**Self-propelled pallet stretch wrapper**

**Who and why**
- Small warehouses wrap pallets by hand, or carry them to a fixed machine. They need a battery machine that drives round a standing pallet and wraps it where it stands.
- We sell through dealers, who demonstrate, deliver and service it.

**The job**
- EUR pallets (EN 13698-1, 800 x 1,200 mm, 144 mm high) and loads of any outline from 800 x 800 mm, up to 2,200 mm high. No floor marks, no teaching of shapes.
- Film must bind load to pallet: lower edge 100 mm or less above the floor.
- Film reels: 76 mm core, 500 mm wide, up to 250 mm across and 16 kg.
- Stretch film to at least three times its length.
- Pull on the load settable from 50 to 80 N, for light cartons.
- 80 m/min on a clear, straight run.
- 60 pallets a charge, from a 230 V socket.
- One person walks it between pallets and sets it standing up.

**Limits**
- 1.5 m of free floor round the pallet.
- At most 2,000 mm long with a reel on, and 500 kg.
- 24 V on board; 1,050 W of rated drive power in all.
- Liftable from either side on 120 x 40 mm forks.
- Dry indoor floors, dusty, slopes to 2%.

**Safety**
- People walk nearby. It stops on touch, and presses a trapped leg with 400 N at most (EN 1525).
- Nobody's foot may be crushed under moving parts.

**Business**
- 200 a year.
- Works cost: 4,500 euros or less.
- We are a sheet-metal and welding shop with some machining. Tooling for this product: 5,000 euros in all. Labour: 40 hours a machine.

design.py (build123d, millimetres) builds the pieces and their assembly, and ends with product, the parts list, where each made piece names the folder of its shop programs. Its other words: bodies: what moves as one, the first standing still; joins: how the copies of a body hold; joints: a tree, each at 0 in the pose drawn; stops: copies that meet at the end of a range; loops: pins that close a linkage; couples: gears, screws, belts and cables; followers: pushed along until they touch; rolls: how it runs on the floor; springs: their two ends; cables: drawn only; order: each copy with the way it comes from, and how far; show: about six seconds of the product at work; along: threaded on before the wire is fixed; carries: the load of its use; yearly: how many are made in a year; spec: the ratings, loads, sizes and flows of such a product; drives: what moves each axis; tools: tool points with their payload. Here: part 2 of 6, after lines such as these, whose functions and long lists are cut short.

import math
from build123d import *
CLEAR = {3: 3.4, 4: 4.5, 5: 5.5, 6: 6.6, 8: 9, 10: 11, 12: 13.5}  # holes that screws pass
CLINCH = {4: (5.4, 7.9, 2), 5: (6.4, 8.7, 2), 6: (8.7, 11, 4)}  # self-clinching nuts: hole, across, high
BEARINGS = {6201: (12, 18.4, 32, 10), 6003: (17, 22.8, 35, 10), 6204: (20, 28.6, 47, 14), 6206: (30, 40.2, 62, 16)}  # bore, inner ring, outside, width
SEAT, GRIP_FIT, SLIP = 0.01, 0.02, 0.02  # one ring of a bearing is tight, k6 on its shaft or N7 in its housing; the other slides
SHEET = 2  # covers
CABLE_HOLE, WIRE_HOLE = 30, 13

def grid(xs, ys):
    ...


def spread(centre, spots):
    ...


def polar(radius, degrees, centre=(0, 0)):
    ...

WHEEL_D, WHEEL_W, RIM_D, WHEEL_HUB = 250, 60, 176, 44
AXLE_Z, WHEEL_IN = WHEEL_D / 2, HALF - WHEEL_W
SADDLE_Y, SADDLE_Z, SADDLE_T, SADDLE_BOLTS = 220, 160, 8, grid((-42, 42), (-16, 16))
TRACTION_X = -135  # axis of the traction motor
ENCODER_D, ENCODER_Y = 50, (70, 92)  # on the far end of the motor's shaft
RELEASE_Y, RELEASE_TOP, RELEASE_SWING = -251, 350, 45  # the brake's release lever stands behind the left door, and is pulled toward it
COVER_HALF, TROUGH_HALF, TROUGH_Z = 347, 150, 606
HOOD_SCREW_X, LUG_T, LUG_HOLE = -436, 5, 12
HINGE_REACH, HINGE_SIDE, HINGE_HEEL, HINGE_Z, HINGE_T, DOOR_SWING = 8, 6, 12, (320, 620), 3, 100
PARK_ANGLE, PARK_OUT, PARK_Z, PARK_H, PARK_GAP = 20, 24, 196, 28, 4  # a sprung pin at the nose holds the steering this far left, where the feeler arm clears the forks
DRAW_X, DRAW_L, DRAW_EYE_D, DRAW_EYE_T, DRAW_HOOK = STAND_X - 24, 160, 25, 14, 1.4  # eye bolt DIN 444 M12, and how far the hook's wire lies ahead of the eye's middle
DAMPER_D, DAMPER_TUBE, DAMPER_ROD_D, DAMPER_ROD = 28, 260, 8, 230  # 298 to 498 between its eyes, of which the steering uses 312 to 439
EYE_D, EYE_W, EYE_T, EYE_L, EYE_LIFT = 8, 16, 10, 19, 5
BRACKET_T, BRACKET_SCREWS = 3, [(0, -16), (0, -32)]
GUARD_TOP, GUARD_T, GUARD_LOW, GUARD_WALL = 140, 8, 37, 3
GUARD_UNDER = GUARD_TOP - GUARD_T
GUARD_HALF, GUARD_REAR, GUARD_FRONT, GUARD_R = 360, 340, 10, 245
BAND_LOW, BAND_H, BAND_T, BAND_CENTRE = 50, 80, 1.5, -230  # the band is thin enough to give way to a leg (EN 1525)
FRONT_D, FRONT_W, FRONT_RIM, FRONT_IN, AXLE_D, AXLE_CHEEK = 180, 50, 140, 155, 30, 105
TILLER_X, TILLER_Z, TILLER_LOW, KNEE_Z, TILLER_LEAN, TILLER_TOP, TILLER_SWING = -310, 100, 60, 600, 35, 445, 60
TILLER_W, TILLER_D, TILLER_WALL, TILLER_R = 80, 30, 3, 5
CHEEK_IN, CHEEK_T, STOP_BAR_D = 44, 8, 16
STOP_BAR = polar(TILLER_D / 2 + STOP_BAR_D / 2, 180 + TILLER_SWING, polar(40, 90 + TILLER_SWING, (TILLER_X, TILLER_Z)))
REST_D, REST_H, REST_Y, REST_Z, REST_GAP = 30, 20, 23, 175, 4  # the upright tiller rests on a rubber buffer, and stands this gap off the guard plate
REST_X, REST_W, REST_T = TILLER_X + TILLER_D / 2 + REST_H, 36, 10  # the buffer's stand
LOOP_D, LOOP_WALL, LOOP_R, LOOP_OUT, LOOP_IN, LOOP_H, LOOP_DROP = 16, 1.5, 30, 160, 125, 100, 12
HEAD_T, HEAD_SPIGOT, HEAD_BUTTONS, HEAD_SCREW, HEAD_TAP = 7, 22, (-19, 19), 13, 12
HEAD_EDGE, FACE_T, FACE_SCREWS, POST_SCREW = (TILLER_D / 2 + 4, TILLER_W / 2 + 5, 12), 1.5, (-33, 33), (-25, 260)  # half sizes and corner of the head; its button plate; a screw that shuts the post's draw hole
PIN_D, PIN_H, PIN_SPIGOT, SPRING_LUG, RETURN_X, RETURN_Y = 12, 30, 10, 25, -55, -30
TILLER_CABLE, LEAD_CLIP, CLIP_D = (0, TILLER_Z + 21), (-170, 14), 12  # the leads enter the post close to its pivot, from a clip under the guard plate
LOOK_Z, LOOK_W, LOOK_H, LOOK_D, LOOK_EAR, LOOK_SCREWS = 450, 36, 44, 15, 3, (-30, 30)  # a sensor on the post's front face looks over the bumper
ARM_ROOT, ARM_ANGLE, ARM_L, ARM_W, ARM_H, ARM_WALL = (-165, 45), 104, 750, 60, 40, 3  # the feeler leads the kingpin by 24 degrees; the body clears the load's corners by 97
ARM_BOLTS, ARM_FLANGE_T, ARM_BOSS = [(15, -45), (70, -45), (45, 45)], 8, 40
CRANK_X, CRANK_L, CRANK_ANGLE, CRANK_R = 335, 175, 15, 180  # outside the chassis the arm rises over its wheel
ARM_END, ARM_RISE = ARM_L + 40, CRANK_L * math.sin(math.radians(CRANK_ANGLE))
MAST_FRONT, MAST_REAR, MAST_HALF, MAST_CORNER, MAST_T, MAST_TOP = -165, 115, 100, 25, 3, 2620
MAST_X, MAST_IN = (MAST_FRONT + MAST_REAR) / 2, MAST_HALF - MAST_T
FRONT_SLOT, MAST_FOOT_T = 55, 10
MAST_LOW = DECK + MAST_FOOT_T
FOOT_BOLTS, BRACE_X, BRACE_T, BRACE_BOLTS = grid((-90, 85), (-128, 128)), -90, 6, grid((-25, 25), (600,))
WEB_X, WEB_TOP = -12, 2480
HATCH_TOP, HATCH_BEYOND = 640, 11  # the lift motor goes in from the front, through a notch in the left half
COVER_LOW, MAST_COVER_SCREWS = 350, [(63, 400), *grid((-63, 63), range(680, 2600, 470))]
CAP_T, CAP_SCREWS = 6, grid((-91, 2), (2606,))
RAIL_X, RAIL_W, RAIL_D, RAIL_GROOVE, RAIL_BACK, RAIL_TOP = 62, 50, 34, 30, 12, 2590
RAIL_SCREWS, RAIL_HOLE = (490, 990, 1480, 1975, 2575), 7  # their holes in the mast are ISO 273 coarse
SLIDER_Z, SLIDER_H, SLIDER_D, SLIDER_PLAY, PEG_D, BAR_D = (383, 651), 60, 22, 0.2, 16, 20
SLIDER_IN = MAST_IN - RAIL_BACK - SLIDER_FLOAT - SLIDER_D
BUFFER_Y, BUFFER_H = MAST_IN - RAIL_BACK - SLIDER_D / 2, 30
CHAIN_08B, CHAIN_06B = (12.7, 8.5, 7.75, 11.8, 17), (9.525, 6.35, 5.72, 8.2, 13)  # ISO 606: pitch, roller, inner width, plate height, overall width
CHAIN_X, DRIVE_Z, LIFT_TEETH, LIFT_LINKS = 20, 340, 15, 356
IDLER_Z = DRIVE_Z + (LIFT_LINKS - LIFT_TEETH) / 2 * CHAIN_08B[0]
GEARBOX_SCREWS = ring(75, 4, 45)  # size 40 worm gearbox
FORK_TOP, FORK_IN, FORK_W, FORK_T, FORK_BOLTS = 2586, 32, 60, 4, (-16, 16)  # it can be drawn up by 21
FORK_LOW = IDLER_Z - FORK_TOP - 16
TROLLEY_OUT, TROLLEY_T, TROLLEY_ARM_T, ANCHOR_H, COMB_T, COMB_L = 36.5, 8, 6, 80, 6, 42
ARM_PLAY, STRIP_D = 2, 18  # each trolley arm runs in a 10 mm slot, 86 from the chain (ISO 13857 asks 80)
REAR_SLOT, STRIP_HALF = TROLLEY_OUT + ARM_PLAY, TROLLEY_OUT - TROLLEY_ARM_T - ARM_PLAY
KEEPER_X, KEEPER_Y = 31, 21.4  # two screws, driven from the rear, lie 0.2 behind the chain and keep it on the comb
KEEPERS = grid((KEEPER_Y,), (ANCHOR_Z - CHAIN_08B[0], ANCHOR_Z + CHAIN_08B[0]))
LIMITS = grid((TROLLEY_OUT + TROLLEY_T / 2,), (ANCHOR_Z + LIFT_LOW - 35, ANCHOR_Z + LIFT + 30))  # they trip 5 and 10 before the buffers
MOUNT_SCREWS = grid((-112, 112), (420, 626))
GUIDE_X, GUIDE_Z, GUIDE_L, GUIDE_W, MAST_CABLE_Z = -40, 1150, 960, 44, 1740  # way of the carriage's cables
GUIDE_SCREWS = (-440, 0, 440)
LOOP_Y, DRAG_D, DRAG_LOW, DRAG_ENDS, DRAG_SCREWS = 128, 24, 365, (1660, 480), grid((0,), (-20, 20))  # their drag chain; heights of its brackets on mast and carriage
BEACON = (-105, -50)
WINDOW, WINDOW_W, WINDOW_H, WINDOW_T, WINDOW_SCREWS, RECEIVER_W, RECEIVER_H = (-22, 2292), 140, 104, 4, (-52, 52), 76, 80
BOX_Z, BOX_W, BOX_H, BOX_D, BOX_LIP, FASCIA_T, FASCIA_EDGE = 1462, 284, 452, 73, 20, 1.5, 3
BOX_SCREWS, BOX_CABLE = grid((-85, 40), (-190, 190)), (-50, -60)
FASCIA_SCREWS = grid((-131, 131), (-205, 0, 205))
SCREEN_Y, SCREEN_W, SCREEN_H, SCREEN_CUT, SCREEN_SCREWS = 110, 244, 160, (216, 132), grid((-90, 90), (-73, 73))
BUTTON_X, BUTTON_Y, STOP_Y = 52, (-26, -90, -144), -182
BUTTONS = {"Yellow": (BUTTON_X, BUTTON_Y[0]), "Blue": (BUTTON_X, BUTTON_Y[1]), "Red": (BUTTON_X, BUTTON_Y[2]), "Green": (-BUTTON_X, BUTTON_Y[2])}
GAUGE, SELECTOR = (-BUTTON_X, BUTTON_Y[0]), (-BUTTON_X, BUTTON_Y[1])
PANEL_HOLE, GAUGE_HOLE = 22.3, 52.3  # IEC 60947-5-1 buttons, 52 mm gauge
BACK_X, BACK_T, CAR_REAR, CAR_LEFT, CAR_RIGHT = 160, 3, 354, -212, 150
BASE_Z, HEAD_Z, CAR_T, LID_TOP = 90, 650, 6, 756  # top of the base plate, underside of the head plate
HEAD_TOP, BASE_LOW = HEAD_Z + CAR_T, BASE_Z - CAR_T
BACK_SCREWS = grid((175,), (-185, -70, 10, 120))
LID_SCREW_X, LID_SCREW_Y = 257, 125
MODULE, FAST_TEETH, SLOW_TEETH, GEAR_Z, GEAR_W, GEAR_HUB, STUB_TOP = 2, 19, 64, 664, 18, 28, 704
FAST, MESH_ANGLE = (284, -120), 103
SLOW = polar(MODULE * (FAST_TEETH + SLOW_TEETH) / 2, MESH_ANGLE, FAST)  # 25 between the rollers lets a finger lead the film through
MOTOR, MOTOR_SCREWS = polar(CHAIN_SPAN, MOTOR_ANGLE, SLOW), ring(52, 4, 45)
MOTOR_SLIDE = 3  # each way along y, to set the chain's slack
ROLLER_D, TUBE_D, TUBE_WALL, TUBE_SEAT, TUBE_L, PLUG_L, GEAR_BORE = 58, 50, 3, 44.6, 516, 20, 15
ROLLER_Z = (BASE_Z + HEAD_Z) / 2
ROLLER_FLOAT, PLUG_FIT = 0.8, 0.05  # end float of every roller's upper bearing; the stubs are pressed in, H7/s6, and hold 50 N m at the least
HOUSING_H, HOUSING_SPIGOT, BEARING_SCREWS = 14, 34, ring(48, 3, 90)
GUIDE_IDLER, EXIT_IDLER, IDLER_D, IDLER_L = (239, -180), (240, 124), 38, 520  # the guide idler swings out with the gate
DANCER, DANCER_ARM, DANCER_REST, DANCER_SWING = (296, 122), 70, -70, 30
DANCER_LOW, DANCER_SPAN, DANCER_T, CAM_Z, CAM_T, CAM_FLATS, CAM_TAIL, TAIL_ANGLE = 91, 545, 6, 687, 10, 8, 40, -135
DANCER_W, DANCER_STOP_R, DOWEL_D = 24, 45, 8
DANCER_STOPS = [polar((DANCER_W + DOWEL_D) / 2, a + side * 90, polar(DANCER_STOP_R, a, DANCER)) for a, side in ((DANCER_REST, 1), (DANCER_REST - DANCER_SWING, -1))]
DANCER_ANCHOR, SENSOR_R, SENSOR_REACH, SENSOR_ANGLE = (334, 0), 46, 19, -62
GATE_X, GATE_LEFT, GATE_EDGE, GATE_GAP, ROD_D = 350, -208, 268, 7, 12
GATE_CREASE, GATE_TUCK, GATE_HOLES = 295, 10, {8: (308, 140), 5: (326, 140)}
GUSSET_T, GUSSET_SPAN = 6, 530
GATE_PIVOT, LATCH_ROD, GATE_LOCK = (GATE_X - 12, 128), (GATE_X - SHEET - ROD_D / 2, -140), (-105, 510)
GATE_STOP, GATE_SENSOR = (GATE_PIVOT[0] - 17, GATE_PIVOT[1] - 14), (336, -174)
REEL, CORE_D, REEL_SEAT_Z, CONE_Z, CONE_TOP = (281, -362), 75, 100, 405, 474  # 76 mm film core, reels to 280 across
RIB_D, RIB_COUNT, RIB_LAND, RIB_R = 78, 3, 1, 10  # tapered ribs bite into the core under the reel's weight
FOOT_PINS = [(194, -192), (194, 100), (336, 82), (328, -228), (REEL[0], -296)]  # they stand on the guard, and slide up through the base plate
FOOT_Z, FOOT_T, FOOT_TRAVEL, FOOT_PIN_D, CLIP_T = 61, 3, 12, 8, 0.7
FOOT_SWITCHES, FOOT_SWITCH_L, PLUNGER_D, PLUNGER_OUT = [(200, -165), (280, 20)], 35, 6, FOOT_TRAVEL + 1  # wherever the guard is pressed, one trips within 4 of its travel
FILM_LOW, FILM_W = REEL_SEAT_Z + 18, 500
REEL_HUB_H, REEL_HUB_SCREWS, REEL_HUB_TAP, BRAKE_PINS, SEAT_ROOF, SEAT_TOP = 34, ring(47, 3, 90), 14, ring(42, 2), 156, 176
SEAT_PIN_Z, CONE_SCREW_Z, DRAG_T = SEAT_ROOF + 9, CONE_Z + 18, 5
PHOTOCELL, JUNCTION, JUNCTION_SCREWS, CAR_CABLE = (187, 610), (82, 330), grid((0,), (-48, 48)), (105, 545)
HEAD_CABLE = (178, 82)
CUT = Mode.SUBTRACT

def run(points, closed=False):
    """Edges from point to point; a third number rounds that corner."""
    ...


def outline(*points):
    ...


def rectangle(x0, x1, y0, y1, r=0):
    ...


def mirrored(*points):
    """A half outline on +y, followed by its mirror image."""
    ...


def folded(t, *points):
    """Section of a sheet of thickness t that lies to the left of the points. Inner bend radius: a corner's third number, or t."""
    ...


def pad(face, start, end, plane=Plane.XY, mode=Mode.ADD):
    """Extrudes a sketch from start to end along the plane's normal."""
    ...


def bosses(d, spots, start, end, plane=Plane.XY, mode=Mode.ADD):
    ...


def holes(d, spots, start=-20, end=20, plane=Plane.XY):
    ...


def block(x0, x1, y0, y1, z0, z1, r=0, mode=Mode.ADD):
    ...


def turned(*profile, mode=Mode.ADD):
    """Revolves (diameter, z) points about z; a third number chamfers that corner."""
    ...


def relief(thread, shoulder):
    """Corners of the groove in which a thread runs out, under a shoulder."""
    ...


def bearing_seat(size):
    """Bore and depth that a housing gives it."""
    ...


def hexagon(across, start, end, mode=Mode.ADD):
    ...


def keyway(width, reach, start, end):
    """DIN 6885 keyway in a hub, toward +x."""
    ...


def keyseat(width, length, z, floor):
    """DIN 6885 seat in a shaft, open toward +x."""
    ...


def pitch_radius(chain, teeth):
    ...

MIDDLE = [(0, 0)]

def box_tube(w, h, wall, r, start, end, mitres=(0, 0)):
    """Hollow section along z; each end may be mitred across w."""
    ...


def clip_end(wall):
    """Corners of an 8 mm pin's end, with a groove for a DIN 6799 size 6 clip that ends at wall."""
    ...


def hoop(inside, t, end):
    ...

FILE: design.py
def make_sensor_bracket(height):  # for an M18 sensor
    with BuildPart() as bracket:
        pad(folded(BRACKET_T, (-42, 0), (0, 0), (0, height + 15)), -15, 15, Plane.YZ)
        holes(CLEAR[5], BRACKET_SCREWS, 0, BRACKET_T)
        holes(18.5, [(0, height)], 0, BRACKET_T, Plane.XZ)
    return bracket.part


def make_tiller_cheek():
    with BuildPart() as cheek:
        pad(outline((-120, GUARD_UNDER), (TILLER_X - 64, GUARD_UNDER, 28), (TILLER_X - 64, TILLER_LOW, 40), (-250, TILLER_LOW, 40), (-120, GUARD_UNDER - 20)), 0, CHEEK_T)
        holes(PIN_D + 0.2, [(TILLER_X, TILLER_Z)])
        holes(STOP_BAR_D + 0.3, [STOP_BAR])
    return cheek.part


def make_spring_lug():
    with BuildPart() as lug:
        pad(outline((-14, 0), (14, 0), (12, SPRING_LUG + 12, 11), (-12, SPRING_LUG + 12, 11)), 0, CHEEK_T)
        holes(PIN_SPIGOT + 0.2, [(0, SPRING_LUG)])
    return lug.part


def make_buffer_stand():
    half, top = REST_W / 2, REST_Z + REST_W / 2
    with BuildPart() as stand:
        pad(outline((-half, GUARD_TOP), (half, GUARD_TOP), (half, top, 10), (-half, top, 10)), 0, REST_T)
        holes(8, [(0, REST_Z)])
    return stand.part


def make_tiller_post():
    with BuildPart() as post:
        box_tube(TILLER_D, TILLER_W, TILLER_WALL, TILLER_R, TILLER_LOW, KNEE_Z, (0, -TILLER_LEAN / 2))
        holes(19, [(0, TILLER_Z)], -TILLER_W, TILLER_W, Plane.XZ)
        holes(4, [POST_SCREW], 0, TILLER_D, Plane.YZ)
        holes(WIRE_HOLE, [TILLER_CABLE], 0, TILLER_D, Plane.YZ)
        holes(WIRE_HOLE, [(0, LOOK_Z)], -TILLER_D, 0, Plane.YZ)
        holes(4, [(0, LOOK_Z + z) for z in LOOK_SCREWS], -TILLER_D, 0, Plane.YZ)
    return post.part


def make_tiller_neck():
    with BuildPart() as neck:
        box_tube(TILLER_D, TILLER_W, TILLER_WALL, TILLER_R, 0, TILLER_TOP, (TILLER_LEAN / 2, 0))
        holes(CLEAR[4], [(0, TILLER_TOP - HEAD_SCREW)], 0, TILLER_D, Plane.YZ)
    return neck.part


def make_tiller_loop():
    with BuildPart() as loop:
        path = Wire(run([(0, 0), (LOOP_OUT, 0, LOOP_R), (LOOP_IN, -LOOP_H, LOOP_R), (0, -LOOP_H)]))
        with BuildSketch(Plane.YZ):
            Circle(LOOP_D / 2)
            Circle(LOOP_D / 2 - LOOP_WALL, mode=CUT)
        sweep(path=path)
    return loop.part


def make_tiller_head():
    x, y, (edge_x, edge_y, r) = TILLER_D / 2 - TILLER_WALL - 0.3, TILLER_W / 2 - TILLER_WALL - 0.3, HEAD_EDGE
    with BuildPart() as head:
        block(-edge_x, edge_x, -edge_y, edge_y, 0, HEAD_T, r)
        chamfer(head.faces().sort_by(Axis.Z)[-1].edges(), 1)
        block(-x, x, -y, y, -HEAD_SPIGOT, 0, 4)
        holes(12, grid((0,), HEAD_BUTTONS), -HEAD_SPIGOT, HEAD_T)
        holes(4, grid((0,), FACE_SCREWS), HEAD_T - HEAD_TAP, HEAD_T)
        holes(4, [(0, -HEAD_SCREW)], x - HEAD_TAP, x, Plane.YZ)
    return head.part


def make_button_plate():
    x, y, r = (size - 2 for size in HEAD_EDGE)
    with BuildPart() as plate:
        block(-x, x, -y, y, 0, FACE_T, r)
        holes(12.4, grid((0,), HEAD_BUTTONS))
        holes(CLEAR[4], grid((0,), FACE_SCREWS))
    return plate.part


def make_pivot_pin(length):
    with BuildPart() as pin:
        turned((0, -length - 16), (10, -length - 16, 1.1), *relief(10, -length), (PIN_D - 0.03, -length, 0.4), (PIN_D - 0.03, 0), (20, 0), (20, 3, 0.5), (0, 3))
    return pin.part


def make_feeler_arm():  # x runs along it, and y up
    with BuildPart() as arm:
        path = Wire(run([(0, 0), (CRANK_X, 0, CRANK_R), (*polar(CRANK_L, CRANK_ANGLE, (CRANK_X, 0)), CRANK_R), (ARM_END, ARM_RISE)]))
        with BuildSketch(Plane.YZ):
            RectangleRounded(ARM_H, ARM_W, 5)
            RectangleRounded(ARM_H - 2 * ARM_WALL, ARM_W - 2 * ARM_WALL, 5 - ARM_WALL, mode=CUT)
        sweep(path=path)
        holes(ARM_BOSS, [(ARM_L, 0)], -ARM_RISE - ARM_H, ARM_H - ARM_RISE, Plane.XZ)
    return arm.part


def make_feeler_flange():
    with BuildPart() as flange:
        block(-8, 86, -59, 59, 0, ARM_FLANGE_T, 10)
        holes(8, ARM_BOLTS)
    return flange.part


def make_feeler_spindle():
    seat = BEARINGS[6204][0] - SLIP
    with BuildPart() as spindle:
        turned((0, 0.5 - FRONT_W), (seat, 0.5 - FRONT_W, 0.8), (seat, 0), (27, 0), (27, 8, 0.5), (20, 8), (20, 108, 1.8), (0, 108))
        holes(8, MIDDLE, -FRONT_W, 20.5 - FRONT_W)
    return spindle.part


# ---------------------------------------------------------------- mast and lift
STRIP_SCREWS = grid((0,), (MAST_LOW + LUG_HOLE, MAST_TOP - CAP_T - LUG_HOLE))
MAST_RIGHT_NUTS = spread((GUIDE_X, GUIDE_Z), grid((0,), GUIDE_SCREWS)) + spread((GUIDE_X, DRAG_ENDS[0]), DRAG_SCREWS)


def mast_half(side):
    corner = MAST_HALF - MAST_CORNER
    points = [(MAST_FRONT, FRONT_SLOT), (MAST_FRONT, corner), (MAST_FRONT + MAST_CORNER, MAST_HALF), (MAST_REAR - MAST_CORNER, MAST_HALF), (MAST_REAR, corner), (MAST_REAR, REAR_SLOT)]
    pad(folded(MAST_T, *[(x, side * y) for x, y in points][::-side]), MAST_LOW, MAST_TOP)
    holes(CLEAR[6], CAP_SCREWS, -MAST_HALF, MAST_HALF, Plane.XZ)
    holes(RAIL_HOLE, grid((RAIL_X,), RAIL_SCREWS), -MAST_HALF, MAST_HALF, Plane.XZ)
    holes(CLEAR[12], [(BRACE_X + x, z) for x, z in BRACE_BOLTS], -MAST_HALF, MAST_HALF, Plane.XZ)
    holes(CLINCH[5][0], MAST_COVER_SCREWS, MAST_FRONT, MAST_FRONT + MAST_T, Plane.YZ)


def make_mast_left():
    with BuildPart() as mast:
        mast_half(-1)
        edge = polar(HATCH_BEYOND, -45, (MAST_FRONT, MAST_CORNER - MAST_HALF))
        pad(outline(polar(20, 225, edge), polar(20, 45, edge), (MAST_FRONT + MAST_CORNER, 0), (MAST_FRONT - MAST_CORNER, 0)), MAST_LOW, HATCH_TOP, mode=CUT)
        holes(CLINCH[6][0], spread((MAST_X, BOX_Z), BOX_SCREWS), 0, MAST_HALF, Plane.XZ)
        holes(CABLE_HOLE + 2, [(MAST_X + BOX_CABLE[0], BOX_Z + BOX_CABLE[1])], 0, MAST_HALF, Plane.XZ)
        holes(CLINCH[5][0], spread(WINDOW, grid(WINDOW_SCREWS, (0,))), 0, MAST_HALF, Plane.XZ)
        with BuildSketch(Plane.XZ):
            with Locations(WINDOW):
                RectangleRounded(RECEIVER_W + 2, RECEIVER_H + 2, 2)
        extrude(amount=MAST_HALF, mode=CUT)
    return mast.part


def make_mast_right():
    with BuildPart() as mast:
        mast_half(1)
        holes(CLINCH[5][0], MAST_RIGHT_NUTS, -MAST_HALF, 0, Plane.XZ)
        holes(CABLE_HOLE, [(GUIDE_X, MAST_CABLE_Z)], -MAST_HALF, 0, Plane.XZ)
    return mast.part


def make_mast_web():
    with BuildPart() as web:
        block(-MAST_IN, MAST_IN, MAST_LOW, WEB_TOP, 0, MAST_T)
        block(-MAST_IN - 10, -MAST_IN + 40, WINDOW[1] - 50, WINDOW[1] + 50, 0, MAST_T, 6, CUT)  # round the receiver
        holes(60.2, [(0, DRIVE_Z)])
        holes(CLEAR[6], [(y, DRIVE_Z + z) for y, z in GEARBOX_SCREWS])
        holes(12.5, LIMITS)
    return web.part


def make_mast_foot():
    with BuildPart() as foot:
        block(MAST_FRONT - 10, MAST_REAR + 10, 3 - TROUGH_HALF, TROUGH_HALF - 3, 0, MAST_FOOT_T, 12)
        holes(CLEAR[12], FOOT_BOLTS)
        holes(6, grid((RAIL_X,), (-BUFFER_Y, BUFFER_Y)))
    return foot.part


def make_mast_brace():
    with BuildPart() as brace:
        pad(folded(BRACE_T, (MAST_HALF, BRACE_BOLTS[0][1] + 25), (MAST_HALF, MAST_LOW, 8), (TROUGH_HALF - 3, MAST_LOW)), -45, 45, Plane.YZ)
        holes(CLEAR[12], [(0, FOOT_BOLTS[1][1])], MAST_LOW, MAST_LOW + BRACE_T)
        holes(CLEAR[12], BRACE_BOLTS, -TROUGH_HALF, 0, Plane.XZ)
    return brace.part


def make_mast_cover():
    with BuildPart() as cover:
        block(-72, 72, COVER_LOW, MAST_TOP, 0, SHEET, 3)
        holes(CLEAR[5], MAST_COVER_SCREWS)
    return cover.part


def make_slot_strip():  # keeps fingers from the chain
    with BuildPart() as strip:
        pad(folded(SHEET, (-STRIP_D, -STRIP_HALF), (0, -STRIP_HALF, 3), (0, STRIP_HALF, 3), (-STRIP_D, STRIP_HALF)), MAST_LOW + 2, MAST_TOP - CAP_T - 2)
        holes(CLEAR[5], STRIP_SCREWS, plane=Plane.YZ)
    return strip.part


def make_mast_cap():
    front, rear, side, cut = MAST_FRONT + MAST_T + 0.5, MAST_REAR - MAST_T - 0.5, MAST_IN - 0.5, MAST_CORNER - 1
    with BuildPart() as cap:
        pad(outline(*mirrored((rear, side - cut), (rear - cut, side), (front + cut, side), (front, side - cut))), -CAP_T, 0)
        holes(6, grid((RAIL_X,), (-BUFFER_Y, BUFFER_Y)))
        holes(CLEAR[8], grid((CHAIN_X,), FORK_BOLTS))
        holes(20.5, [BEACON])
    return cap.part


def make_cap_cheek():
    with BuildPart() as cheek:
        block(CAP_SCREWS[0][0] - 30, RAIL_X + 20, RAIL_TOP + 2, MAST_TOP - CAP_T, 0, CAP_T, 2)
        holes(6, CAP_SCREWS)
    return cheek.part


def rail_section():
    w, g = RAIL_W / 2, RAIL_GROOVE / 2
    return [(-w, 0, 1), (w, 0, 1), (w, RAIL_D, 1), (g, RAIL_D, 1), (g, RAIL_BACK, 0.5), (-g, RAIL_BACK, 0.5), (-g, RAIL_D, 1), (-w, RAIL_D, 1)]


def make_rail():
    with BuildPart() as rail:
        pad(outline(*rail_section()), MAST_LOW, RAIL_TOP)
        holes(6, grid((0,), RAIL_SCREWS), -RAIL_BACK, 0, Plane.XZ)
    return rail.part


def make_slider():
    half = RAIL_GROOVE / 2 - SLIDER_PLAY
    with BuildPart() as slider:
        block(-half, half, -SLIDER_H / 2, SLIDER_H / 2, 0, SLIDER_D, 3)
        chamfer(slider.faces().sort_by(Axis.Z)[-1].edges(), 1)
        holes(PEG_D, MIDDLE, 0, SLIDER_D)
    return slider.part


def make_trolley_bar():
    shoulder = SLIDER_IN - 1  # under a shim
    half = [(PEG_D + 0.06, shoulder + SLIDER_D - 1, 1), (PEG_D + 0.06, shoulder), (BAR_D, shoulder)]
    with BuildPart() as bar:
        turned((0, half[0][1]), *half, *((p[0], -p[1], *p[2:]) for p in half[::-1]), (0, -half[0][1]))
    return bar.part


def make_trolley_arm():
    front, rear = RAIL_X - 18, BACK_X - TROLLEY_T
    with BuildPart() as arm:
        pad(outline((front, SLIDER_Z[0] - 20, 15), (RAIL_X + 22, SLIDER_Z[0] - 20, 15), (rear, 405), (rear, HEAD_Z - 10), (RAIL_X + 22, SLIDER_Z[1] + 20, 15), (front, SLIDER_Z[1] + 20, 15)), 0, TROLLEY_ARM_T)
        holes(BAR_D + 0.3, grid((RAIL_X,), SLIDER_Z))
    return arm.part


def make_trolley_mount():
    with BuildPart() as mount:
        (_, low), (wide, high) = MOUNT_SCREWS[0], MOUNT_SCREWS[-1]
        with BuildSketch():
            add(rectangle(-wide - 12, wide + 12, low - 20, high + 20, 8))
            for side in (-1, 1):
                add(rectangle(side * 50, side * 2 * wide, low + 20, high - 20, 20), mode=CUT)
        extrude(amount=TROLLEY_T)
        holes(CLEAR[6], MOUNT_SCREWS)
        holes(12, KEEPERS)
    return mount.part


def make_chain_anchor():  # its front edge works the limit switches
    with BuildPart() as anchor:
        block(-20, 55, -ANCHOR_H / 2, ANCHOR_H / 2, 0, TROLLEY_T, 3)
        block(-COMB_T / 2 - 0.15, COMB_T / 2 + 0.15, -COMB_L / 2 - 0.15, COMB_L / 2 + 0.15, 0, TROLLEY_T, mode=CUT)
    return anchor.part


def make_chain_comb():  # its teeth stand between the rollers and carry the carriage
    pitch, seat, chain_y = CHAIN_08B[0], CHAIN_08B[1] + 0.2, pitch_radius(CHAIN_08B, LIFT_TEETH)
    with BuildPart() as comb:
        with BuildSketch():
            add(rectangle(chain_y - 4.5, TROLLEY_OUT + TROLLEY_T, -COMB_L / 2, COMB_L / 2))
            with Locations(*grid((chain_y - 0.05 - seat / 2,), (-pitch, 0, pitch))):
                SlotOverall(2 * seat, seat, mode=CUT)
        extrude(amount=COMB_T)
    return comb.part


def make_keeper_lug():
    with BuildPart() as lug:
        inner, low, high = KEEPER_Y - 9, KEEPERS[0][1] - 9, KEEPERS[1][1] + 9
        pad(outline((inner, low, 6), (TROLLEY_OUT, low), (TROLLEY_OUT, high), (inner, high, 6)), 0, TROLLEY_T)
        holes(6, KEEPERS)
    return lug.part


def make_idler_fork():
    out = FORK_IN / 2 + FORK_T
    with BuildPart() as fork:
        pad(folded(FORK_T, (out, FORK_LOW), (out, 0), (-out, 0), (-out, FORK_LOW)), -FORK_W / 2, FORK_W / 2, Plane.XZ)
        holes(CLEAR[8], grid((0,), FORK_BOLTS), -FORK_T, 0)
        holes(PIN_D + 0.2, [(0, IDLER_Z - FORK_TOP)], -out, out, Plane.YZ)
    return fork.part


def make_cable_guide():
    with BuildPart() as guide:
        pad(folded(SHEET, (-GUIDE_W / 2, 44), (-GUIDE_W / 2, 0), (GUIDE_W / 2, 0), (GUIDE_W / 2, 14)), -GUIDE_L / 2, GUIDE_L / 2)
        holes(CLEAR[5], grid((0,), GUIDE_SCREWS), -SHEET, 0, Plane.XZ)
    return guide.part


def make_window():
    with BuildPart() as window:
        block(-WINDOW_W / 2, WINDOW_W / 2, -WINDOW_H / 2, WINDOW_H / 2, 0, WINDOW_T, 12)
        holes(CLEAR[5] + 0.5, grid(WINDOW_SCREWS, (0,)))
    return window.part


# ---------------------------------------------------------------- control box
def make_box_body():
    w = BOX_W / 2
    with BuildPart() as box:
        pad(folded(SHEET, (BOX_LIP - w, BOX_D), (-w, BOX_D), (-w, 0), (w, 0), (w, BOX_D), (w - BOX_LIP, BOX_D)), SHEET - BOX_H / 2, BOX_H / 2 - SHEET, Plane.XZ)
        holes(CLEAR[6], BOX_SCREWS, 0, SHEET)
        holes(CABLE_HOLE, [BOX_CABLE], 0, SHEET)
        holes(14, [(RAIL_X - MAST_X, RAIL_SCREWS[2] - BOX_Z)], 0, SHEET)
        holes(CLINCH[4][0], FASCIA_SCREWS, BOX_D - SHEET, BOX_D)
    return box.part


def make_box_end():
    with BuildPart() as end:
        block(-BOX_W / 2, BOX_W / 2, 0, BOX_D, 0, SHEET, 2 * SHEET)
    return end.part


def make_fascia():
    with BuildPart() as fascia:
        with BuildSketch():
            RectangleRounded(BOX_W - 2 * FASCIA_EDGE, BOX_H - 2 * FASCIA_EDGE, 3)
            with Locations((0, SCREEN_Y)):
                RectangleRounded(*SCREEN_CUT, 1, mode=CUT)
        extrude(amount=FASCIA_T)
        holes(PANEL_HOLE, [*BUTTONS.values(), SELECTOR, (0, STOP_Y)])
        holes(GAUGE_HOLE, [GAUGE])
        holes(CLEAR[4], FASCIA_SCREWS)
        holes(CLEAR[3], [(x, SCREEN_Y + y) for x, y in SCREEN_SCREWS])
    return fascia.part


# ---------------------------------------------------------------- film carriage
def make_carriage_back():
    with BuildPart() as back:
        pad(folded(BACK_T, (BACK_X + 50, CAR_RIGHT), (BACK_X, CAR_RIGHT), (BACK_X, CAR_LEFT), (BACK_X + 22, CAR_LEFT)), BASE_Z + 7, HEAD_Z)
        pad(folded(BACK_T, (BACK_X, BASE_Z + 20), (BACK_X, BASE_Z), (BACK_X + 24, BASE_Z)), 10 - CAR_RIGHT, -CAR_LEFT - 10, Plane.XZ)
        across = dict(start=BACK_X, end=BACK_X + BACK_T, plane=Plane.YZ)
        holes(CLINCH[6][0], MOUNT_SCREWS, **across)
        holes(CLINCH[4][0], spread(JUNCTION, JUNCTION_SCREWS), **across)
        holes(CLINCH[5][0], spread((LOOP_Y, DRAG_ENDS[1]), DRAG_SCREWS), **across)
        holes(CABLE_HOLE, [CAR_CABLE], **across)
        holes(CLINCH[6][0], BACK_SCREWS, BASE_Z, BASE_Z + BACK_T)
        holes(18.5, [PHOTOCELL], -CAR_RIGHT, 0, Plane.XZ)
    return back.part


RODS = [EXIT_IDLER, GATE_PIVOT, LATCH_ROD]


def roller_holes():
    """What the head plate and the base plate share."""
    holes(HOUSING_SPIGOT + 0.2, [FAST, SLOW])
    holes(CLEAR[5], [(cx + x, cy + y) for cx, cy in (FAST, SLOW) for x, y in BEARING_SCREWS])
    holes(CLEAR[6], RODS)
    holes(14, [DANCER])
    holes(DOWEL_D, [GATE_STOP])


def make_head_plate():
    with BuildPart() as plate:
        block(BACK_X, CAR_REAR, CAR_LEFT, CAR_RIGHT, 0, CAR_T, 3)
        roller_holes()
        with BuildSketch():
            for d, spots in ((32.2, [MOTOR]), (CLEAR[5], spread(MOTOR, MOTOR_SCREWS))):
                with Locations(*spots):
                    SlotCenterToCenter(2 * MOTOR_SLIDE, d, rotation=90)
        extrude(amount=CAR_T, mode=CUT)
        holes(DOWEL_D, DANCER_STOPS)
        holes(PIN_SPIGOT + 0.2, [DANCER_ANCHOR])
        holes(5, [polar(SENSOR_R - y, SENSOR_ANGLE, DANCER) for _, y in BRACKET_SCREWS])
        holes(12.5, [GATE_SENSOR])
        holes(WIRE_HOLE, [HEAD_CABLE])
    return plate.part


def base_outline():
    return outline((BACK_X, CAR_RIGHT, 3), (BACK_X, CAR_LEFT, 10), (REEL[0] - 2, REEL[1] - 92, 46), (CAR_REAR, REEL[1] + 45, 40), (CAR_REAR - 12, CAR_LEFT - 20, 40), (CAR_REAR, CAR_LEFT, 10), (CAR_REAR, CAR_RIGHT, 3))


def make_base_plate():
    with BuildPart() as plate:
        pad(base_outline(), 0, CAR_T)
        roller_holes()
        holes(CLEAR[6], BACK_SCREWS)
        holes(CLEAR[FOOT_PIN_D], FOOT_PINS)
        holes(12.5, FOOT_SWITCHES)
        holes(30, [REEL])
        holes(CLEAR[5], [(REEL[0] + x, REEL[1] + y) for x, y in REEL_HUB_SCREWS])
    return plate.part


LID = (BACK_X - SHEET - 1, CAR_REAR + SHEET + 1, HEAD_Z + 2)  # front, rear, lower edge


def make_lid():
    with BuildPart() as lid:
        pad(folded(SHEET, (LID[1], LID[2]), (LID[1], LID_TOP), (LID[0], LID_TOP), (LID[0], LID[2])), -CAR_RIGHT - 1, 1 - CAR_LEFT, Plane.XZ)
        holes(CLEAR[5], [(LID_SCREW_Y, HEAD_TOP + LUG_HOLE)], LID[0], LID[0] + SHEET, Plane.YZ)
    return lid.part


def make_lid_end():
    with BuildPart() as end:
        pad(outline((LID[0], LID[2]), (LID[1], LID[2]), (LID[1], LID_TOP, 2 * SHEET), (LID[0], LID_TOP, 2 * SHEET)), 0, SHEET)
        holes(CLEAR[5], [(LID_SCREW_X, HEAD_TOP + LUG_HOLE)])
    return end.part


def make_bearing_housing():
    seat, width = BEARINGS[6003][2] + SLIP, BEARINGS[6003][3]
    with BuildPart() as housing:
        turned((28, -3), (HOUSING_SPIGOT, -3, 0.5), (HOUSING_SPIGOT, 0), (60, 0), (60, HOUSING_H, 0.5), (seat, HOUSING_H, 0.5), (seat, HOUSING_H - width), (28, HOUSING_H - width))
        holes(5, BEARING_SCREWS)
    return housing.part


def bored_tube(outside, bore, length, seat, depth):
    half = length / 2
    turned((seat, -half, 0.4), (outside, -half), (outside, half), (seat, half, 0.4), (seat, half - depth), (bore, half - depth), (bore, depth - half), (seat, depth - half))


def make_roller_tube():
    with BuildPart() as tube:
        bored_tube(TUBE_D, TUBE_D - 2 * TUBE_WALL, TUBE_L, TUBE_SEAT, PLUG_L)
    return tube.part


def make_roller_sleeve():
    with BuildPart() as sleeve:
        bosses(ROLLER_D, MIDDLE, 1 - TUBE_L / 2, TUBE_L / 2 - 1)
        holes(TUBE_D + 0.1, MIDDLE, -TUBE_L, TUBE_L)
    return sleeve.part


COLLAR = HEAD_Z - HOUSING_H - ROLLER_Z - TUBE_L / 2  # from a roller's end to its bearing
STUB_ZERO = ROLLER_Z + TUBE_L / 2
JOURNAL = BEARINGS[6003][0] + SEAT
STUB_KEY = (5, 32, (GEAR_Z + STUB_TOP) / 2 - STUB_ZERO, GEAR_BORE / 2 - 3)  # width, length, middle, floor


def stub_plug(collar):
    """Corners of a stub as far as its journal; the wide step keeps shreds of film from the bearing."""
    return [(0, -PLUG_L), (TUBE_SEAT + PLUG_FIT, -PLUG_L, 1), (TUBE_SEAT + PLUG_FIT, 0, 0.5), (34, 0), (34, collar - 0.5), (22, collar - 0.5), (22, collar), (JOURNAL, collar)]


def make_lower_stub():
    with BuildPart() as stub:
        turned(*stub_plug(COLLAR), (JOURNAL, COLLAR + 11, 0.8), (0, COLLAR + 11))
    return stub.part


def make_upper_stub():
    shoulder, top = GEAR_Z - STUB_ZERO, STUB_TOP - STUB_ZERO - 0.5
    with BuildPart() as stub:
        turned(*stub_plug(COLLAR - ROLLER_FLOAT), (JOURNAL, shoulder, 0.3), (GEAR_BORE - 0.03, shoulder), (GEAR_BORE - 0.03, top, 0.5), (0, top))
        holes(6, MIDDLE, top - 14, top)
        keyseat(*STUB_KEY)
    return stub.part


BACKLASH = 0.15


def gear_outline(teeth):
    """Involute teeth at 20 degrees, a tooth on +x."""
    pitch, angle = MODULE * teeth / 2, math.radians(20)
    base, root, tip = pitch * math.cos(angle), pitch - 1.25 * MODULE, pitch + MODULE
    involute = lambda r: math.sqrt(max((r / base) ** 2 - 1, 0)) - math.acos(min(base / r, 1))
    half = lambda r: math.degrees((math.pi * MODULE / 2 - BACKLASH) / 2 / pitch + involute(pitch) - involute(r))
    start = max(base, root + 0.5)
    radii, edges = (start, (start + tip) / 2 - 0.3, tip), []
    for k in range(teeth):
        a, step = 360 * k / teeth, 360 / teeth
        rising, falling = [polar(r, a - half(r)) for r in radii], [polar(r, a + half(r)) for r in radii[::-1]]
        foot = half(start) + math.degrees(0.3 / root)
        corners = [falling[-1], polar(root, a + foot), polar(root, a + step - foot), polar(start, a + step - half(start))]
        edges += [Edge.make_three_point_arc(*rising), Edge.make_line(rising[-1], falling[0]), Edge.make_three_point_arc(*falling), *run(corners)]
    return Face(Wire(edges))


def make_gear(teeth, length):
    with BuildPart() as gear:
        pad(gear_outline(teeth), 0, GEAR_W)
        if length > GEAR_W:
            turned((0, GEAR_W), (GEAR_HUB, GEAR_W), (GEAR_HUB, length, 0.5), (0, length))
        holes(GEAR_BORE, MIDDLE, 0, length)
        keyway(5, GEAR_BORE / 2 + 2.3, 0, length)
    return gear.part


def make_idler_tube():
    with BuildPart() as tube:
        bored_tube(IDLER_D, 30, IDLER_L - ROLLER_FLOAT, *bearing_seat(6201))
    return tube.part


def make_idler_axle(length):  # the lower bearing is clamped on its journal, and the upper one slides on a longer one
    end, shoulder, seat = length / 2, IDLER_L / 2 - BEARINGS[6201][3], BEARINGS[6201][0]
    upper = shoulder - 2 * ROLLER_FLOAT
    with BuildPart() as axle:
        turned((0, -end), (seat, -end, 0.5), (seat, -shoulder), (16, -shoulder), (16, upper), (seat - SLIP, upper), (seat - SLIP, end, 0.5), (0, end))
        holes(6, MIDDLE, end - 14, end)
        holes(6, MIDDLE, -end, 14 - end)
    return axle.part


def make_tie_rod():
    end = (HEAD_Z - BASE_Z) / 2
    with BuildPart() as rod:
        turned((0, -end), (ROD_D, -end, 0.5), (ROD_D, end, 0.5), (0, end))
        holes(6, MIDDLE, end - 14, end)
        holes(6, MIDDLE, -end, 14 - end)
    return rod.part


DANCER_SHAFT, CAM_SPOT = CAM_Z + CAM_T + 1 - BASE_LOW, 21  # length; the cam's flat for its set screw


def make_dancer_shaft():  # two flats drive the cam
    with BuildPart() as shaft:
        bosses(PIN_D, MIDDLE, 0, DANCER_SHAFT)
        for side in (-1, 1):
            block(-PIN_D, PIN_D, side * CAM_FLATS / 2, side * PIN_D, CAM_Z - BASE_LOW, DANCER_SHAFT, mode=CUT)
    return shaft.part


def make_dancer_arm():
    r = DANCER_W / 2
    with BuildPart() as arm:
        block(-r, DANCER_ARM + r, -r, r, 0, DANCER_T, r)
        holes(PIN_D + 0.2, MIDDLE)
        with Locations((DANCER_ARM, 0, DANCER_T)):
            CounterSinkHole(CLEAR[6] / 2, 13.6 / 2, DANCER_T, 90)
    return arm.part


def make_dancer_cam():  # an eccentric for the analogue sensor, with the spring's lever
    with BuildPart() as cam:
        with BuildSketch():
            with Locations((8, 0)):
                Circle(24)
            add(rectangle(0, CAM_TAIL + 13, -13, 13, 12))
            add(rectangle(-30, 30, -30, -CAM_SPOT), mode=CUT)
            with BuildSketch(mode=Mode.PRIVATE) as double_d:
                Circle(PIN_D / 2 + 0.15)
                Rectangle(2 * PIN_D, CAM_FLATS + 0.3, mode=Mode.INTERSECT)
            add(double_d.sketch, mode=CUT)
        extrude(amount=CAM_T)
        holes(PIN_SPIGOT + 0.2, [(CAM_TAIL, 0)])
        holes(5, [(0, CAM_T / 2)], 0, CAM_SPOT, Plane.XZ)
    return cam.part


def make_gate():
    with BuildPart() as gate:
        pad(folded(SHEET, (GATE_EDGE, GATE_LEFT + GATE_TUCK), (GATE_CREASE, GATE_LEFT), (GATE_X, GATE_LEFT), (GATE_X, CAR_RIGHT)), BASE_Z + GATE_GAP, HEAD_Z - GATE_GAP)
        holes(PANEL_HOLE, [GATE_LOCK], GATE_X - SHEET, GATE_X, Plane.YZ)
        for d, spot in GATE_HOLES.items():
            holes(d, [spot], -GATE_LEFT - SHEET, -GATE_LEFT, Plane.XZ)
    return gate.part

def make_gate_lug():  # its heel meets a dowel when the gate is open
    reach, heel = GATE_X - SHEET - GATE_PIVOT[0], CAR_RIGHT - GATE_PIVOT[1]
    with BuildPart() as lug:
        pad(outline((reach, -30), (reach, heel), (-reach, heel, 3), (-reach, -8, 8)), 0, HINGE_T)
        holes(ROD_D + 0.3, MIDDLE)
    return lug.part


def make_gate_gusset():  # two carry the guide idler; the upper one's short lobe leaves the gate switch as soon as the gate moves
    (x, y), rear, side, r = GUIDE_IDLER, GATE_X - SHEET, GATE_LEFT + SHEET, 12
    lobe_x, lobe_y = GATE_SENSOR[0] - 9, GATE_SENSOR[1] + 8
    with BuildPart() as gusset:
        pad(outline((rear - 3, side), (rear, side + 3), (rear, lobe_y), (lobe_x, lobe_y, 3), (lobe_x, y - 6, 3), (x + r, y + r), (x - r, y + r, r), (x - r, y - r, r), (GATE_EDGE - 6, y - r), (GATE_CREASE + 3, side)), 0, GUSSET_T)
        holes(CLEAR[6], [GUIDE_IDLER])
    return gusset.part


def make_foot_guard():  # it hangs under the whole base plate, reel arm and all, and nothing stands out below it
    with BuildPart() as guard:
        pad(base_outline(), 0, FOOT_T)
        holes(FOOT_PIN_D + 0.2, FOOT_PINS)
    return guard.part


def make_guard_pin():  # plug welded flush in the guard; its collar is the stop, and its clip hangs on the base plate
    stop = BASE_LOW - FOOT_TRAVEL - FOOT_Z
    with BuildPart() as pin:
        turned((0, 0), (FOOT_PIN_D, 0, 0.8), (FOOT_PIN_D, FOOT_T), (12, FOOT_T), (12, stop), (FOOT_PIN_D, stop), *clip_end(BASE_Z + CLIP_T - FOOT_Z))
    return pin.part


def make_reel_hub():
    seat, width = bearing_seat(6003)
    with BuildPart() as hub:
        turned((seat, 0, 0.5), (76, 0, 0.5), (76, 8, 0.5), (58, 8), (58, REEL_HUB_H, 0.5), (seat, REEL_HUB_H, 0.5), (seat, REEL_HUB_H - width), (30, REEL_HUB_H - width), (30, width), (seat, width))
        holes(5, REEL_HUB_SCREWS, 0, REEL_HUB_TAP)
    return hub.part


def make_reel_spindle():
    seat, shoulder = BEARINGS[6003][0] - SLIP, BASE_Z + REEL_HUB_H
    with BuildPart() as spindle:
        turned((0, BASE_Z + 0.5), (seat, BASE_Z + 0.5, 0.5), (seat, shoulder), (20, shoulder), (20, CONE_TOP + 8, 2), (0, CONE_TOP + 8))
        holes(6, MIDDLE, BASE_Z, BASE_Z + 14.5)
        holes(6, [(0, SEAT_PIN_Z)], plane=Plane.XZ)
    return spindle.part


def ribbed_core():
    """The seat's section, clockwise, as arcs by three points: round, with a hollow flank on each side of each rib."""
    core, tip, step = CORE_D / 2, RIB_D / 2, 360 / RIB_COUNT
    land = math.degrees(RIB_LAND / RIB_D)
    foot = land + math.degrees(math.acos(((core + RIB_R) ** 2 + tip ** 2 - RIB_R ** 2) / (2 * (core + RIB_R) * tip)))
    arcs = []
    for a in (-step * k for k in range(RIB_COUNT)):
        flanks = {}
        for side in (1, -1):
            root, top, centre = (Vector(polar(r, a + side * b)) for r, b in ((core, foot), (tip, land), (core + RIB_R, foot)))
            flanks[side] = [root, centre + ((root + top) / 2 - centre).normalized() * RIB_R, top]
        arcs += [flanks[1], [flanks[1][2], Vector(polar(tip, a)), flanks[-1][2]], flanks[-1][::-1], [Vector(polar(core, a - b)) for b in (foot, step / 2, step - foot)]]
    return arcs


def make_reel_seat():
    with BuildPart() as seat:
        turned((62, REEL_SEAT_Z), (94, REEL_SEAT_Z, 1), (94, FILM_LOW, 1), (RIB_D, FILM_LOW), (CORE_D, SEAT_TOP - 4), (CORE_D - 8, SEAT_TOP), (20.1, SEAT_TOP), (20.1, SEAT_ROOF), (62, SEAT_ROOF))
        pad(Face(Wire.make_circle(RIB_D), [Wire([Edge.make_three_point_arc(*arc) for arc in ribbed_core()])]), FILM_LOW, SEAT_TOP, mode=CUT)
        holes(3.94, BRAKE_PINS, SEAT_ROOF, SEAT_ROOF + 13)
        holes(6.1, [(0, SEAT_PIN_Z)], -CORE_D, CORE_D, Plane.XZ)
    return seat.part


def make_reel_cone():
    with BuildPart() as cone:
        turned((20.1, CONE_Z), (CORE_D, CONE_Z, 1), (CORE_D, CONE_Z + 36), (62, CONE_Z + 56), (38, CONE_TOP), (20.1, CONE_TOP))
        holes(6, [(0, CONE_SCREW_Z)], -CORE_D, 0, Plane.XZ)
    return cone.part


def make_disc(outside, bore, t, pins=()):
    """Flat rings cut from sheet."""
    with BuildPart() as disc:
        bosses(outside, MIDDLE, 0, t)
        holes(bore, MIDDLE)
        if pins:
            holes(4.4, pins)
    return disc.part


def make_spring(sizes, fitted):
    with BuildPart() as spring:
        bosses(sizes[1], MIDDLE, 0, fitted)
        holes(sizes[1] - 2 * sizes[0], MIDDLE, 0, fitted)
    return spring.part


# ---------------------------------------------------------------- standard parts
CAP_HEADS = {3: (5.5, 3, 2.5), 4: (7, 4, 3), 5: (8.5, 5, 4), 6: (10, 6, 5), 8: (13, 8, 6)}  # across, high, key
BUTTON_HEADS = {4: (7.6, 2.2, 2.5), 5: (9.5, 2.75, 3), 6: (10.5, 3.3, 4)}
HEX_HEADS = {5: (8, 3.5), 8: (13, 5.3), 12: (18, 7.5)}


def make_cap_screw(d, length):
    across, high, key = CAP_HEADS[d]
    with BuildPart() as screw:
        turned((0, -length), (d, -length, d / 12), (d, 0), (across, 0), (across, high, d / 12), (0, high))
        hexagon(key, high / 2, high, CUT)
    return screw.part


def make_button_screw(d, length):
    across, high, key = BUTTON_HEADS[d]
    with BuildPart() as screw:
        turned((0, -length), (d, -length, d / 12), (d, 0), (across, 0), (across, high * 0.15), (across * 0.88, high * 0.42), (key * 1.3, high), (0, high))
        hexagon(key, high * 0.3, high, CUT)
    return screw.part


def make_hex_bolt(d, length):
    with BuildPart() as bolt:
        turned((0, -length), (d, -length, 0.6), (d, 0), (0, 0))
        hexagon(HEX_HEADS[d][0], 0, HEX_HEADS[d][1])
    return bolt.part


def make_sunk_screw(length):
    with BuildPart() as screw:
        turned((0, -length), (6, -length, 0.6), (6, -3.7), (13.4, 0), (0, 0))
        hexagon(4, -2.5, 0, CUT)
    return screw.part


def make_set_screw(d, length):
    with BuildPart() as screw:
        turned((0, -length), (d, -length, 0.6), (d, 0), (0, 0))
        hexagon(d / 2, -d / 2, 0, CUT)
    return screw.part


def make_threaded_rod(d, length):
    with BuildPart() as rod:
        turned((0, -length), (d, -length, 0.6), (d, 0, 0.6), (0, 0))
    return rod.part


def make_nut(d, across, high, collar=0):
    with BuildPart() as nut:
        hexagon(across, 0, high)
        if collar:
            turned((0, high), (across * 0.93, high), (across * 0.8, high + collar), (0, high + collar))
        holes(d, MIDDLE, 0, high + collar)
    return nut.part


def make_ring(outside, bore, high):
    with BuildPart() as part:
        turned((bore, 0), (outside, 0), (outside, high), (bore, high))
    return part.part


def make_dowel(d, length):
    with BuildPart() as dowel:
        turned((0, 0), (d, 0, 0.4), (d, length, 0.4), (0, length))
    return dowel.part


def make_clip(groove, outside, t):
    with BuildPart() as clip:
        turned((groove, 0), (outside, 0), (outside, t), (groove, t))
        block(0, outside, -0.425 * groove, 0.425 * groove, 0, t, mode=CUT)
    return clip.part


def make_clinch_nut(d):
    shank, across, high = CLINCH[d]
    with BuildPart() as nut:
        turned((d, -0.9), (shank, -0.9), (shank, 0), (across, 0), (across, high), (d, high))
    return nut.part


def make_inner_ring(size):
    bore, split_at, _, width = BEARINGS[size]
    with BuildPart() as race:
        turned((bore, 0, 0.3), (split_at, 0), (split_at, width), (bore, width, 0.3))
    return race.part


def make_outer_ring(size):
    _, split_at, outside, width = BEARINGS[size]
    with BuildPart() as race:  # the shields lie 0.3 under the faces
        lip = outside - (outside - split_at) * 0.45
        turned((split_at + 0.1, 0.3), (lip, 0.3), (lip, 0), (outside, 0, 0.3), (outside, width, 0.3), (lip, width), (lip, width - 0.3), (split_at + 0.1, width - 0.3))
    return race.part


def make_key(width, length):
    """DIN 6885 A, along z, standing out toward +x."""
    with BuildPart() as key:
        pad(rectangle(-width / 2, width / 2, -length / 2, length / 2, width / 2), 0, width, Plane.YZ)
    return key.part


def make_flanged_bush(bore, outside, flange, length, t):
    with BuildPart() as bush:
        turned((bore, -length), (outside, -length, 0.3), (outside, 0), (flange, 0), (flange, t), (bore, t))
    return bush.part


def make_buffer(d, high, thread, length):
    with BuildPart() as buffer:
        turned((0, -length), (thread, -length, 0.6), (thread, 0), (d, 0), (d, high, d / 10), (0, high))
    return buffer.part


def make_drag_bracket():  # it holds an end of the drag chain, and grips the cables
    axis = LOOP_Y - MAST_HALF
    with BuildPart() as bracket:
        block(-13, 13, -27, 27, 0, 4, 4)
        pad(outline((-13, 4), (13, 4), (13, axis + 13, 6), (-13, axis + 13, 6)), -8, 8, Plane.XZ)
        holes(DRAG_D - 4, [(0, axis)], plane=Plane.XZ)
        holes(CLEAR[5], DRAG_SCREWS)
    return bracket.part


def make_lead_clip(outside):  # a P-clip, its loop along x
    loop = [(LEAD_CLIP[1], outside / 2)]
    with BuildPart() as clip:
        block(-6, 6, -7, LEAD_CLIP[1], 0, 2)
        bosses(outside, loop, -6, 6, Plane.YZ)
        holes(outside - 3, loop, plane=Plane.YZ)
        holes(CLEAR[5], MIDDLE)
    return clip.part


def make_steering_pin():  # an indexing plunger, with its pin drawn back
    with BuildPart() as pin:
        turned((0, -PARK_H), (20, -PARK_H, 1), (20, 0), (26, 0), (26, 8), (16, 8), (16, 12), (28, 12, 1), (28, 36, 3), (0, 36))
    return pin.part


def make_eye_bolt():  # its eye lies along x at the origin, and its shank points to -z
    with BuildPart() as bolt:
        turned((0, 0), (12, 0), (12, -DRAW_L, 1), (0, -DRAW_L))
        bosses(DRAW_EYE_D, MIDDLE, -DRAW_EYE_T / 2, DRAW_EYE_T / 2, Plane.YZ)
        holes(12, MIDDLE, plane=Plane.YZ)
    return bolt.part


def make_tube_plug():
    x, y = ARM_W / 2, ARM_H / 2
    with BuildPart() as plug:
        block(-x, x, -y, y, 0, 4, 5)
        block(ARM_WALL - x, x - ARM_WALL, ARM_WALL - y, y - ARM_WALL, -12, 0, 2)
        block(5 - x, x - 5, 5 - y, y - 5, -12, 0, 1, CUT)
    return plug.part


# ---------------------------------------------------------------- bought units
WHEEL_KEY = (6, 32, WHEEL_IN + WHEEL_HUB / 2, 6.5)


def make_transaxle():
    pad_top = SADDLE_Z - AXLE_Z
    with BuildPart() as axle:
        along = Plane.ZX  # its normal is +y, its sketch is (z, x)
        bosses(48, MIDDLE, 10 - WHEEL_IN, WHEEL_IN - 10, along)
        bosses(150, MIDDLE, -10, 70, along)  # differential
        bosses(104, MIDDLE, -45, 105, along)
        bosses(116, [(5, TRACTION_X)], -10, 70, along)  # first gear stage
        pad(outline((75, 0), (63, TRACTION_X), (-53, TRACTION_X), (-75, 0)), -8, 68, along)
        bosses(ENCODER_D, [(5, TRACTION_X)], *ENCODER_Y, along)
        bosses(97, [(5, TRACTION_X)], -195, -10, along)  # motor
        bosses(86, [(5, TRACTION_X)], -245, -195, along)  # brake
        block(TRACTION_X - 10, TRACTION_X + 10, RELEASE_Y - 6, -245, -15, 35, 3)  # its release lever
        bosses(8, [(TRACTION_X, RELEASE_Y)], 35, RELEASE_TOP - AXLE_Z)
        bosses(20, [(TRACTION_X, RELEASE_Y)], RELEASE_TOP - AXLE_Z - 30, RELEASE_TOP - AXLE_Z)
        block(TRACTION_X - 20, TRACTION_X + 20, -120, -75, 45, 66, 4)  # terminal box
        for y in (-SADDLE_Y, SADDLE_Y):
            block(-55, 55, y - 28, y + 28, pad_top - 12, pad_top, 6)
            block(-22, 22, y - 28, y + 28, 0, pad_top - 12)
            holes(CLEAR[8], [(x, y + dy) for x, dy in SADDLE_BOLTS], pad_top - 12, pad_top)
        holes(20.1, MIDDLE, 180, WHEEL_IN, along)
        holes(20.1, MIDDLE, -WHEEL_IN, -180, along)
    return axle.part


def make_half_shaft():
    end = WHEEL_IN + WHEEL_HUB - 0.5
    with BuildPart() as shaft:
        turned((0, 180.1), (20, 180.1), (20, WHEEL_IN - 9.9), (30, WHEEL_IN - 9.9), (30, WHEEL_IN), (19.97, WHEEL_IN), (19.97, end, 0.6), (0, end))
        holes(8, MIDDLE, end - 20, end)
        keyseat(*WHEEL_KEY)
    return shaft.part


def make_tyre(outside, rim, width, shoulder):
    with BuildPart() as tyre:
        revolve(Plane.XZ * outline((rim / 2, 0), (outside / 2, 0, shoulder), (outside / 2, width, shoulder), (rim / 2, width)), Axis.Z)
    return tyre.part


def spoke_pockets(inner, outer, face, floor, count=5):
    with BuildSketch(Plane.XY.offset(floor)) as pockets:
        Circle(outer / 2)
        Circle(inner / 2, mode=CUT)
        for k in range(count):
            a = 360 * k / count + 36
            add(outline((0, 0), polar(outer, a - 21), polar(outer, a + 21)), mode=CUT)
    extrude(pockets.sketch, amount=face - floor, dir=(0, 0, 1), mode=CUT)


def make_rear_centre():
    with BuildPart() as centre:
        turned((20, 0), (RIM_D, 0), (RIM_D, WHEEL_W, 1), (RIM_D - 10, WHEEL_W), (RIM_D - 12, WHEEL_W - 5), (56, WHEEL_W - 7), (54, WHEEL_W - 2), (44, WHEEL_W - 2), (42, WHEEL_HUB), (20, WHEEL_HUB))
        spoke_pockets(60, RIM_D - 16, WHEEL_W, 26)
        turned((56, 0), (RIM_D - 12, 0), (RIM_D - 14, 20), (58, 20), mode=CUT)
        keyway(6, 12.8, 0, WHEEL_HUB)
    return centre.part


def make_idle_centre(rim, width):
    """An aluminium wheel centre for two 6204 bearings; its hub starts at z = 0."""
    seat, depth = bearing_seat(6204)
    low, high = (FRONT_W - width) / 2, (FRONT_W + width) / 2
    with BuildPart() as centre:
        turned((seat, 0), (60, 0), (62, 20), (rim - 10, 20), (rim - 8, low), (rim, low), (rim, high), (rim - 8, high), (rim - 12, FRONT_W - 8), (62, FRONT_W - 8), (60, FRONT_W), (seat, FRONT_W),
               (seat, FRONT_W - depth), (42, FRONT_W - depth), (42, depth), (seat, depth))
        spoke_pockets(66, rim - 16, FRONT_W, 25)
    return centre.part


def make_contact_strip():
    with BuildPart() as strip:
        pad(hoop(GUARD_HALF + BAND_T, 4, GUARD_FRONT - 2), BAND_LOW + 3, BAND_LOW + BAND_H - 3)
    return strip.part


def damper_eye():
    """About the origin, its hole along y; what it ends lies along +z."""
    pad(outline((-EYE_W / 2, -EYE_W / 2, EYE_W / 2), (EYE_W / 2, -EYE_W / 2, EYE_W / 2), (EYE_W / 2, EYE_L), (-EYE_W / 2, EYE_L)), -EYE_T / 2, EYE_T / 2, Plane.XZ)
    holes(EYE_D + 0.1, MIDDLE, plane=Plane.XZ)


def make_damper_body():
    end = EYE_L + DAMPER_TUBE
    with BuildPart() as body:
        damper_eye()
        turned((0, EYE_L), (DAMPER_D, EYE_L, 2), (DAMPER_D, end, 1), (0, end))
        holes(DAMPER_ROD_D + 0.1, MIDDLE, end - DAMPER_ROD, end)
    return body.part


def make_damper_rod():
    with BuildPart() as rod:
        damper_eye()
        bosses(DAMPER_ROD_D, MIDDLE, EYE_L, EYE_L + DAMPER_ROD)
    return rod.part


LOOK_SPIGOT = TILLER_WALL + 1
